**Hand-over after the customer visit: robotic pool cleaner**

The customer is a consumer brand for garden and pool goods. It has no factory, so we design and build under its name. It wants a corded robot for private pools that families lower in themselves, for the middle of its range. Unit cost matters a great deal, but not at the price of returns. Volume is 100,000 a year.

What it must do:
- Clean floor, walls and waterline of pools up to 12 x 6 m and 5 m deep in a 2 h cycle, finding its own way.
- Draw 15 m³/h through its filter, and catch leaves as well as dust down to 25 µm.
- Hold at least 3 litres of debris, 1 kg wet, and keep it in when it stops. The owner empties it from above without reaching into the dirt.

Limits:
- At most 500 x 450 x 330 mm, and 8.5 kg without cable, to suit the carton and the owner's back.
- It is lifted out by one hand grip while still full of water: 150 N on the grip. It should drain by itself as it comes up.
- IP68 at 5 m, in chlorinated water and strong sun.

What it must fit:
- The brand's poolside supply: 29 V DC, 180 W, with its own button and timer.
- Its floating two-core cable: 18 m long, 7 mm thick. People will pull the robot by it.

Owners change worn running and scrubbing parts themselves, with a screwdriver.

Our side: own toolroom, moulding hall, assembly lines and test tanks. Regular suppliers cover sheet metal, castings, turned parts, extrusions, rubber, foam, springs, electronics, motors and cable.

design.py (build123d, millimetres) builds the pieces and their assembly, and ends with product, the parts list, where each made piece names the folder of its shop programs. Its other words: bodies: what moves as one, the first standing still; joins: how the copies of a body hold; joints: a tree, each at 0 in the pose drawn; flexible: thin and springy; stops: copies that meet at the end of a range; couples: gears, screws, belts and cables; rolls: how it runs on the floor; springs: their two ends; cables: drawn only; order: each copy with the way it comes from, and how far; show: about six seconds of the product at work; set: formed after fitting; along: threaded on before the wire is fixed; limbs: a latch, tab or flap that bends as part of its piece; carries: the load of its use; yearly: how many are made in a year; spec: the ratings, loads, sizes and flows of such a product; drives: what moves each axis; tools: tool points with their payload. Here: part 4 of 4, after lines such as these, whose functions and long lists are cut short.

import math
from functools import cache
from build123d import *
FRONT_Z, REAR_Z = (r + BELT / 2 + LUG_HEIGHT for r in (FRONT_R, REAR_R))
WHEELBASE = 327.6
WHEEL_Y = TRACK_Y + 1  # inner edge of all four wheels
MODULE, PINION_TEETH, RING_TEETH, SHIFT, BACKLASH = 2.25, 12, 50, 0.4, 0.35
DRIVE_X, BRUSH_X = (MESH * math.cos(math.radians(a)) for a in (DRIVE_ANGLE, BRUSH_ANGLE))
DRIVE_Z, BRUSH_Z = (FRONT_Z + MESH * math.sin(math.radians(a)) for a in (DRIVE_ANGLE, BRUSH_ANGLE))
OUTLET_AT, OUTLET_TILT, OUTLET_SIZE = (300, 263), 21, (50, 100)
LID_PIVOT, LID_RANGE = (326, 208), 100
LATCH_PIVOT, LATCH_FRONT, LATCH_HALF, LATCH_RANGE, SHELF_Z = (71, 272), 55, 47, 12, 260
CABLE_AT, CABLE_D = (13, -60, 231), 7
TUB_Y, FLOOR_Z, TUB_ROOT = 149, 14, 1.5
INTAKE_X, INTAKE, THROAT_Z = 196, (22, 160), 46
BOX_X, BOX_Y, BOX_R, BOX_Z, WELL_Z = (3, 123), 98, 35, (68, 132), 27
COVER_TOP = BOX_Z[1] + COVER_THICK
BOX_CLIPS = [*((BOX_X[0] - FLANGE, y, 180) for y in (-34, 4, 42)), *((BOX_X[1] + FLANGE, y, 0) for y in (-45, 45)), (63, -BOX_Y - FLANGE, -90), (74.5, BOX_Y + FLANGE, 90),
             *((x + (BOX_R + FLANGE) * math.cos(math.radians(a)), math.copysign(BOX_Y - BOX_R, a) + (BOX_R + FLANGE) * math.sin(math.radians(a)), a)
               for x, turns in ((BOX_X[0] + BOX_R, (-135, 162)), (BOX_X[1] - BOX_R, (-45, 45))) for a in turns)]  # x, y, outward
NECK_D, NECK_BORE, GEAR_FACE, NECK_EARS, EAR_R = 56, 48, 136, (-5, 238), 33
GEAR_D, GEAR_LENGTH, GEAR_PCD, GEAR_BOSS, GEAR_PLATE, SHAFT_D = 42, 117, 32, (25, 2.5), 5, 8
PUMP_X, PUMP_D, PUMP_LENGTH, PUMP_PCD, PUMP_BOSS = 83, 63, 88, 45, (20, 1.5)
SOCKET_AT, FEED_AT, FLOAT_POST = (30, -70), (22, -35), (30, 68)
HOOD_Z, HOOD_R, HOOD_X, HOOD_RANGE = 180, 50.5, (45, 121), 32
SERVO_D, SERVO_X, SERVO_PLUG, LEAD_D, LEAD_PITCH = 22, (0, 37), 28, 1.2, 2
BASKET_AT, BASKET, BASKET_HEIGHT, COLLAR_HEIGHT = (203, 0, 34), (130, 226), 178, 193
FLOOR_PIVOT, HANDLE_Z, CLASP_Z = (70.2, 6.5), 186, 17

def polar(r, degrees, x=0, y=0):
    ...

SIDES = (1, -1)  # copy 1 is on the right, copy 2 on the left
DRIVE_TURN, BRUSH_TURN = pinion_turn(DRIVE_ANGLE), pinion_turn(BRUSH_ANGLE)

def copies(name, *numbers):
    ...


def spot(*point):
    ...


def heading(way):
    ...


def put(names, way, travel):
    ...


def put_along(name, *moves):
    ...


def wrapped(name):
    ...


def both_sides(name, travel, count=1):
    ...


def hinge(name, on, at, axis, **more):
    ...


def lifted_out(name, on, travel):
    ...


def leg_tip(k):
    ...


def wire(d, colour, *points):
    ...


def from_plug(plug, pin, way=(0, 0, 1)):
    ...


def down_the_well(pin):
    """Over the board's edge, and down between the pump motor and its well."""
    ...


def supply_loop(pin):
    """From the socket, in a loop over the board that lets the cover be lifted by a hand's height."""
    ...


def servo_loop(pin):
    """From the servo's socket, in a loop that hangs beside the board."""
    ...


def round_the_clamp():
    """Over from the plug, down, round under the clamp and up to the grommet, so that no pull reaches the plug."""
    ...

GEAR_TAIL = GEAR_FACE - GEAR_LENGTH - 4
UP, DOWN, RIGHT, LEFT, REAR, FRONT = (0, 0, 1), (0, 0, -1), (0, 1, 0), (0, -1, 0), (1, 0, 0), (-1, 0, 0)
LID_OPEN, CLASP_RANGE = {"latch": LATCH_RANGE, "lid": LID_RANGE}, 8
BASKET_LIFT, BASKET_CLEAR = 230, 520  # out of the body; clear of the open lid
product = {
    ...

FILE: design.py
    "joints": [
        hinge("drive", "chassis", (DRIVE_X, GEAR_FACE, DRIVE_Z), LEFT),
        hinge("right wheel", "chassis", (0, WHEEL_Y, FRONT_Z), LEFT),
        hinge("left wheel", "chassis", (0, -WHEEL_Y, FRONT_Z), LEFT),
        hinge("rear roller", "chassis", (WHEELBASE, 0, REAR_Z), LEFT),
        hinge("brush", "chassis", (BRUSH_X, 0, BRUSH_Z), LEFT),
        hinge("impeller", "chassis", (PUMP_X, 0, BOX_Z[1]), UP),
        hinge("hood", "chassis", (PUMP_X, 0, HOOD_Z), REAR, range=[-HOOD_RANGE, HOOD_RANGE]),
        hinge("lid", "chassis", (LID_PIVOT[0], 0, LID_PIVOT[1]), RIGHT, range=[0, LID_RANGE], after={"latch": LATCH_RANGE}, holds_by="hand"),
        hinge("latch", "lid", (LATCH_PIVOT[0], 0, LATCH_PIVOT[1]), LEFT, range=[0, LATCH_RANGE]),
        lifted_out("basket", "chassis", BASKET_CLEAR),  # it is free after BASKET_LIFT, and is carried away, not raised further
        lifted_out("coarse basket", "basket", 200),
        hinge("basket handle", "basket", (BASKET_AT[0], 0, BASKET_AT[2] + HANDLE_Z), REAR, range=[0, 178], after=LID_OPEN, holds_by="hand"),
        hinge("basket floor", "basket", (BASKET_AT[0] + FLOOR_PIVOT[0], 0, BASKET_AT[2] + FLOOR_PIVOT[1]), LEFT, range=[0, 192],
              after={**LID_OPEN, "basket": BASKET_CLEAR, "clasp": CLASP_RANGE}, holds_by=["Basket floor-1", "Basket frame-1"]),
    ],
    "limbs": [{"name": "clasp", "of": "Basket floor-1", "box": [[-BASKET[0] / 2 - 5, -13, 3], [-BASKET[0] / 2 - 0.05, 13, CLASP_Z + 12]],
               "at": spot(BASKET_AT[0] - BASKET[0] / 2 - 1, 0, BASKET_AT[2] + 3), "axis": heading(LEFT), "range": [0, CLASP_RANGE]}],
    "stops": [*({"joint": "latch", "at": at, "between": ["Latch-1", "Lid-1"]} for at in (0, LATCH_RANGE)),
              {"joint": "lid", "at": LID_RANGE, "between": ["Hinge arm-1", "Frame-1"]}],
    "springs": [{"copy": "Latch spring-1", "from": ["lid", leg_tip(0)], "to": ["latch", leg_tip(1)]}],
    "rolls": {"along": list(FRONT), "wheels": [["right wheel", "Front wheel-1"], ["left wheel", "Front wheel-2"]], "driven_by": "right wheel"},
    "couples": [
        {"follows": "right wheel", "drive": "drive", "ratio": PINION_TEETH / RING_TEETH, "between": ["Front wheel-1", "Drive pinion-1"]},
        {"follows": "brush", "drive": "right wheel", "ratio": RING_TEETH / PINION_TEETH, "between": ["Brush pinion-1", "Front wheel-1"]},
        {"follows": "rear roller", "drive": "right wheel", "between": ["Rear wheel-1", "Front wheel-1"], "belt": "Track-1"},
        {"follows": "left wheel", "drive": "rear roller", "between": ["Front wheel-2", "Rear wheel-2"], "belt": "Track-2"},
    ],
    "drives": [
        {"joint": "drive", "by": ["Gear motor-1", "Gear motor shaft-1"], "rated": 2.7, "peak": 3.2, "speed": 660},
        {"joint": "impeller", "by": ["Pump motor-1", "Pump motor shaft-1"], "rated": 0.27, "peak": 0.5, "speed": 16800},
        {"joint": "hood", "by": ["Hood motor-1", "Hood motor shaft-1"], "rated": 0.2, "peak": 0.4, "speed": 90},
    ],
    # Supply: 29 V DC, 6.2 A, from the poolside unit (not part of the robot), whose button and timer stop it; 10 A fuse on the board.
    # 29 V: the pump motor's MOSFET (4.5 A) and the drive motor's bridge (2.8 A, limited to 3.4 A; its gates run on 12 V from a regulator), both pulsed to 24 V.
    # Each motor has a shunt and an amplifier, by which the controller stops it when it jams.
    # 5 V, 1 A, from a step-down converter: the hood's servo, by three leads and an M8 socket in the cover.
    # 3.3 V, 50 mA: controller, gyro, accelerometer, and a thermistor by which the controller slows both motors when the box's air passes 70 C.
    # Each lead has a plug of another series, so that none fits another's header.
    "cables": [
        wire(CABLE_D, "blue", (*SOCKET_AT, COVER_TOP + 20, UP), *round_the_clamp(), (*CABLE_AT[:2], CABLE_AT[2] + 3, UP)),
        *(wire(2.2, colour, *supply_loop(pin), *reversed(from_plug("supply", pin, DOWN))) for pin, colour in enumerate(("red", "black"))),
        wire(1.8, "red", *from_plug("drive", 0), (44, -24, DRIVE_Z + 14, (-0.6, 1, 0)), (DRIVE_X, GEAR_TAIL, DRIVE_Z + GEAR_D / 3, RIGHT)),
        wire(1.8, "black", *from_plug("drive", 1), (54, -36, 108, (-0.6, 1, 0)), (42, -14, 96, (-0.3, 1, -0.8)), (DRIVE_X, GEAR_TAIL, DRIVE_Z - GEAR_D / 3, RIGHT)),
        wire(1.8, "red", *from_plug("pump", 0), *down_the_well(0), (PUMP_X - 1.5, -27, 39.8, RIGHT), (PUMP_X - 1, -PUMP_D / 3, 39.8, RIGHT)),
        wire(1.8, "black", *from_plug("pump", 1), *down_the_well(1), (PUMP_X + 5, -23, 35, RIGHT), (PUMP_X + 4, 4, 35, RIGHT), (PUMP_X, PUMP_D / 3, 39.8, RIGHT)),
        *(wire(LEAD_D, colour, *servo_loop(pin), *reversed(from_plug("hood", pin, DOWN))) for pin, colour in enumerate(("black", "red", "yellow"))),
        wire(3.5, "black", (*FEED_AT, COVER_TOP + SERVO_PLUG, UP), (*FEED_AT, HOOD_Z - 8, UP), (6, -33, HOOD_Z + 7, (-1, 0.2, 0)), (-16, -14, HOOD_Z + 2, (0, 1, -0.2)),
             (-3, 0, HOOD_Z, REAR), (SERVO_X[0], 0, HOOD_Z, REAR)),
    ],
    "tools": [{"on": "Basket frame-1", "at": spot(BASKET_AT[0], 0, 100), "payload_kg": 1}],  # a basket of wet leaves and sand
    "carries": [{"on": ["Basket floor-1"], "newtons": 10}],
    "order": [
        {"group": "drive unit", "steps": [
            {"put": ["Motor flange-1"]}, put("Lip seal-1", RIGHT, 15), put(["Gear motor-1", "Gear motor shaft-1"], LEFT, 60),
            put(copies("Screw seal", 1, 2, 3, 4), RIGHT, 12), put(copies("Motor screw", 1, 2, 3, 4), RIGHT, 20), put("Flange seal-1", LEFT, 130)]},
        {"group": "pump unit", "steps": [
            {"put": ["Box cover-1"]}, put("Lip seal-2", UP, 15), put(["Pump motor-1", "Pump motor shaft-1"], DOWN, 45),
            put(copies("Screw seal", 5, 6, 7, 8), UP, 12), put(copies("Motor screw", 5, 6, 7, 8), UP, 20),
            put("Socket seal-1", UP, 10), put("Cable socket-1", UP, 25), put("Socket nut-1", DOWN, 20),
            put("Servo seal-1", UP, 10), put("Servo socket-1", UP, 25), put("Servo nut-1", DOWN, 20)]},
        {"group": "motor unit", "steps": [
            {"put": ["Motor box-1"]}, put("Desiccant-1", UP, 70), put("Control board-1", UP, 60), put(copies("Board screw", 1, 2, 3, 4), UP, 60),
            put("@drive unit", RIGHT, 130), put(copies("Flange screw", 1, 2), RIGHT, 25), put("Box seal-1", UP, 10), put("@pump unit", UP, 105),
            *(put(f"Box clip-{n}", (*polar(1, a), 0), 15) for n, (_, _, a) in enumerate(BOX_CLIPS, 1)),
            put("Impeller-1", UP, 25), put("Shaft screw-2", UP, 20), put("Pump duct-1", UP, 35), put(["Hood motor-1", "Hood motor shaft-1"], UP, 20), put("Hood-1", UP, 20),
            put("Manifold-1", UP, 60), put(copies("Manifold screw", 1, 2, 3, 4), UP, 80), put("Servo plug-1", UP, 20),
            put("Float-1", UP, 60), put("Float washer-1", UP, 30), put("Float screw-1", UP, 45)]},
        {"group": "front roller", "steps": [
            {"put": ["Front tube-1"]}, wrapped("Front brush-1"), put("Long adapter-1", RIGHT, 30), put("Short adapter-1", LEFT, 30), *both_sides("Brush bearing", 35)]},
        {"group": "rear roller", "steps": [{"put": ["Rear tube-1"]}, wrapped("Rear brush-1"), *both_sides("Rear adapter", 30)]},
        *({"group": f"running gear {n}", "steps": [{"put": [f"Front wheel-{n}", f"Rear wheel-{n}"]}, put(f"Track-{n}", inward, 40)]}  # on a jig with two pegs
          for n, inward in enumerate((LEFT, RIGHT), 1)),
        {"group": "nose", "steps": [{"put": ["Nose-1"]}, put("Lamp window-1", FRONT, 10)]},
        *({"group": f"{size} filter {n}", "steps": [{"put": [f"{size} mesh-{n}"]}, put(f"{size} panel-{n}", way, 10)]}
          for size, ways in (("Long", (REAR, FRONT)), ("Short", (RIGHT, LEFT))) for n, way in enumerate(ways, 1)),
        {"group": "basket floor", "steps": [{"put": ["Basket floor-1"]}, put("Inlet flap-1", UP, 12)]},
        {"group": "coarse basket", "steps": [{"put": ["Coarse basket-1"]}, put("Coarse mesh-1", UP, 185)]},
        {"group": "basket", "steps": [
            {"put": ["Basket frame-1"]},
            *(put_along(f"@{name}", (*polar(-12, 90 * k), 0), (0, 0, -200)) for k, name in enumerate(("Long filter 1", "Short filter 1", "Long filter 2", "Short filter 2"))),
            put_along("@basket floor", (-1.7, 0, 0), (0, 0, -35)), *both_sides("Floor pin", 30), put("Basket handle-1", UP, 20), put("Handle rivet-1", FRONT, 15), put("Handle rivet-2", REAR, 15),
            put("@coarse basket", UP, 200)]},
        {"group": "lid", "steps": [
            {"put": ["Lid-1"]}, put("Outlet grille-1", (*polar(1, 90 - OUTLET_TILT)[:1], 0, polar(1, 90 - OUTLET_TILT)[1]), 12),
            put("Latch-1", FRONT, 40), put("Latch spring-1", DOWN, 20), put("Latch pin-1", RIGHT, 90), put("Lid liner-1", DOWN, 55), put(copies("Liner screw", 1, 2, 3, 4), DOWN, 25)]},
        {"group": "upper body", "steps": [
            {"put": ["Frame-1"]}, put_along("Top cover-1", (0, 0, 4), (60, 0, 25), (40, 0, 70)), put(copies("Cover screw", 1, 2), UP, 40),
            put_along("@lid", (1.9, 0, 0), (0, 0, 60)), put(copies("Hinge arm", 1, 2), DOWN, 80), put(copies("Hinge screw", 1, 2, 3, 4), DOWN, 25)]},
        {"put": ["Chassis-1"]},
        put("Intake skirt-1", DOWN, 15), put("Drain flap-1", DOWN, 80), *(put_along(f"Valve flap-{n}", (0.6, 0, -5.7), (0, 45 * s, 0)) for n, s in enumerate(SIDES, 1)),
        *both_sides("Valve plate", 35), *both_sides("Valve screw", 30, 2),
        put("Ballast-1", UP, 160), put(copies("Ballast screw", 1, 2), UP, 160), put(copies("Basket spring", 1, 2), UP, 160),
        put("Side float-1", UP, 110), put("Float washer-2", UP, 100), put("Float screw-2", UP, 110),
        put_along("@motor unit", (0, -29, 0), (0, 0, 140)), put(copies("Box screw", 1, 2, 3, 4), DOWN, 55), put("Cable plug-1", UP, 30),
        put("Cable clamp-1", UP, 120), put(copies("Clamp screw", 1, 2), UP, 120),
        put("@nose", UP, 170), put(copies("Nose screw", 1, 2, 3, 4), DOWN, 150),
        put("@basket", UP, 200), put("@upper body", UP, 150), put(copies("Frame screw", 1, 2, 3, 4), DOWN, 180),
        put("Cable grommet-1", UP, 20), put("Right grille-1", RIGHT, 55), put("Left grille-1", LEFT, 55),
        put("@front roller", DOWN, 80), put(["Right holder-1", "Left holder-1"], DOWN, 40), put(copies("Holder screw", 1, 2, 3, 4), DOWN, 45),
        put("Drive pin-1", (polar(1, DRIVE_TURN + 90)[0], 0, polar(1, DRIVE_TURN + 90)[1]), 13), put(["Brush pinion-1", "Drive pinion-1"], RIGHT, 30), put(["Pinion screw-1", "Shaft screw-1"], RIGHT, 25),
        put("@rear roller", REAR, 90), *both_sides("Rear bush", 45), *both_sides("Front bush", 35),
        put("@running gear 1", RIGHT, 40), put("@running gear 2", LEFT, 40),
        *both_sides("Wheel disc", 20), *both_sides("Front wheel screw", 35), *both_sides("Rear wheel screw", 30), *both_sides("Side panel", 60),
    ],
    "show": [
        {"move": {"drive": 1100, "impeller": 3600, "hood": HOOD_RANGE}, "seconds": 1.7, "steady": True},
        {"move": {"drive": 300, "impeller": 6120, "hood": -HOOD_RANGE}, "seconds": 1.2, "steady": True},
        {"move": {"latch": LATCH_RANGE}, "seconds": 0.3},
        {"move": {"lid": LID_RANGE}, "seconds": 0.9},
        {"move": {"basket handle": 90}, "seconds": 0.4},
        {"move": {"basket": BASKET_LIFT}, "seconds": 1},
        {"move": {"clasp": CLASP_RANGE}, "seconds": 0.2},
        {"move": {"basket floor": 30}, "seconds": 0.5},
    ],
    "spec": {"size": [442.8, 402.3, 297.6], "grams": 7500, "volts": 29, "watts": 180, "ip": 68,
             "loads": [{"on": "Frame-1", "newtons": 150, "way": list(UP), "at": spot(5, 0, 286)}],  # lifted by its handle, full of water
             "flows": [{"of": "water", "bar": 0.05, "in": spot(INTAKE_X, 0, FLOOR_Z + 4), "out": spot(OUTLET_AT[0], 20, 250)}]},
}
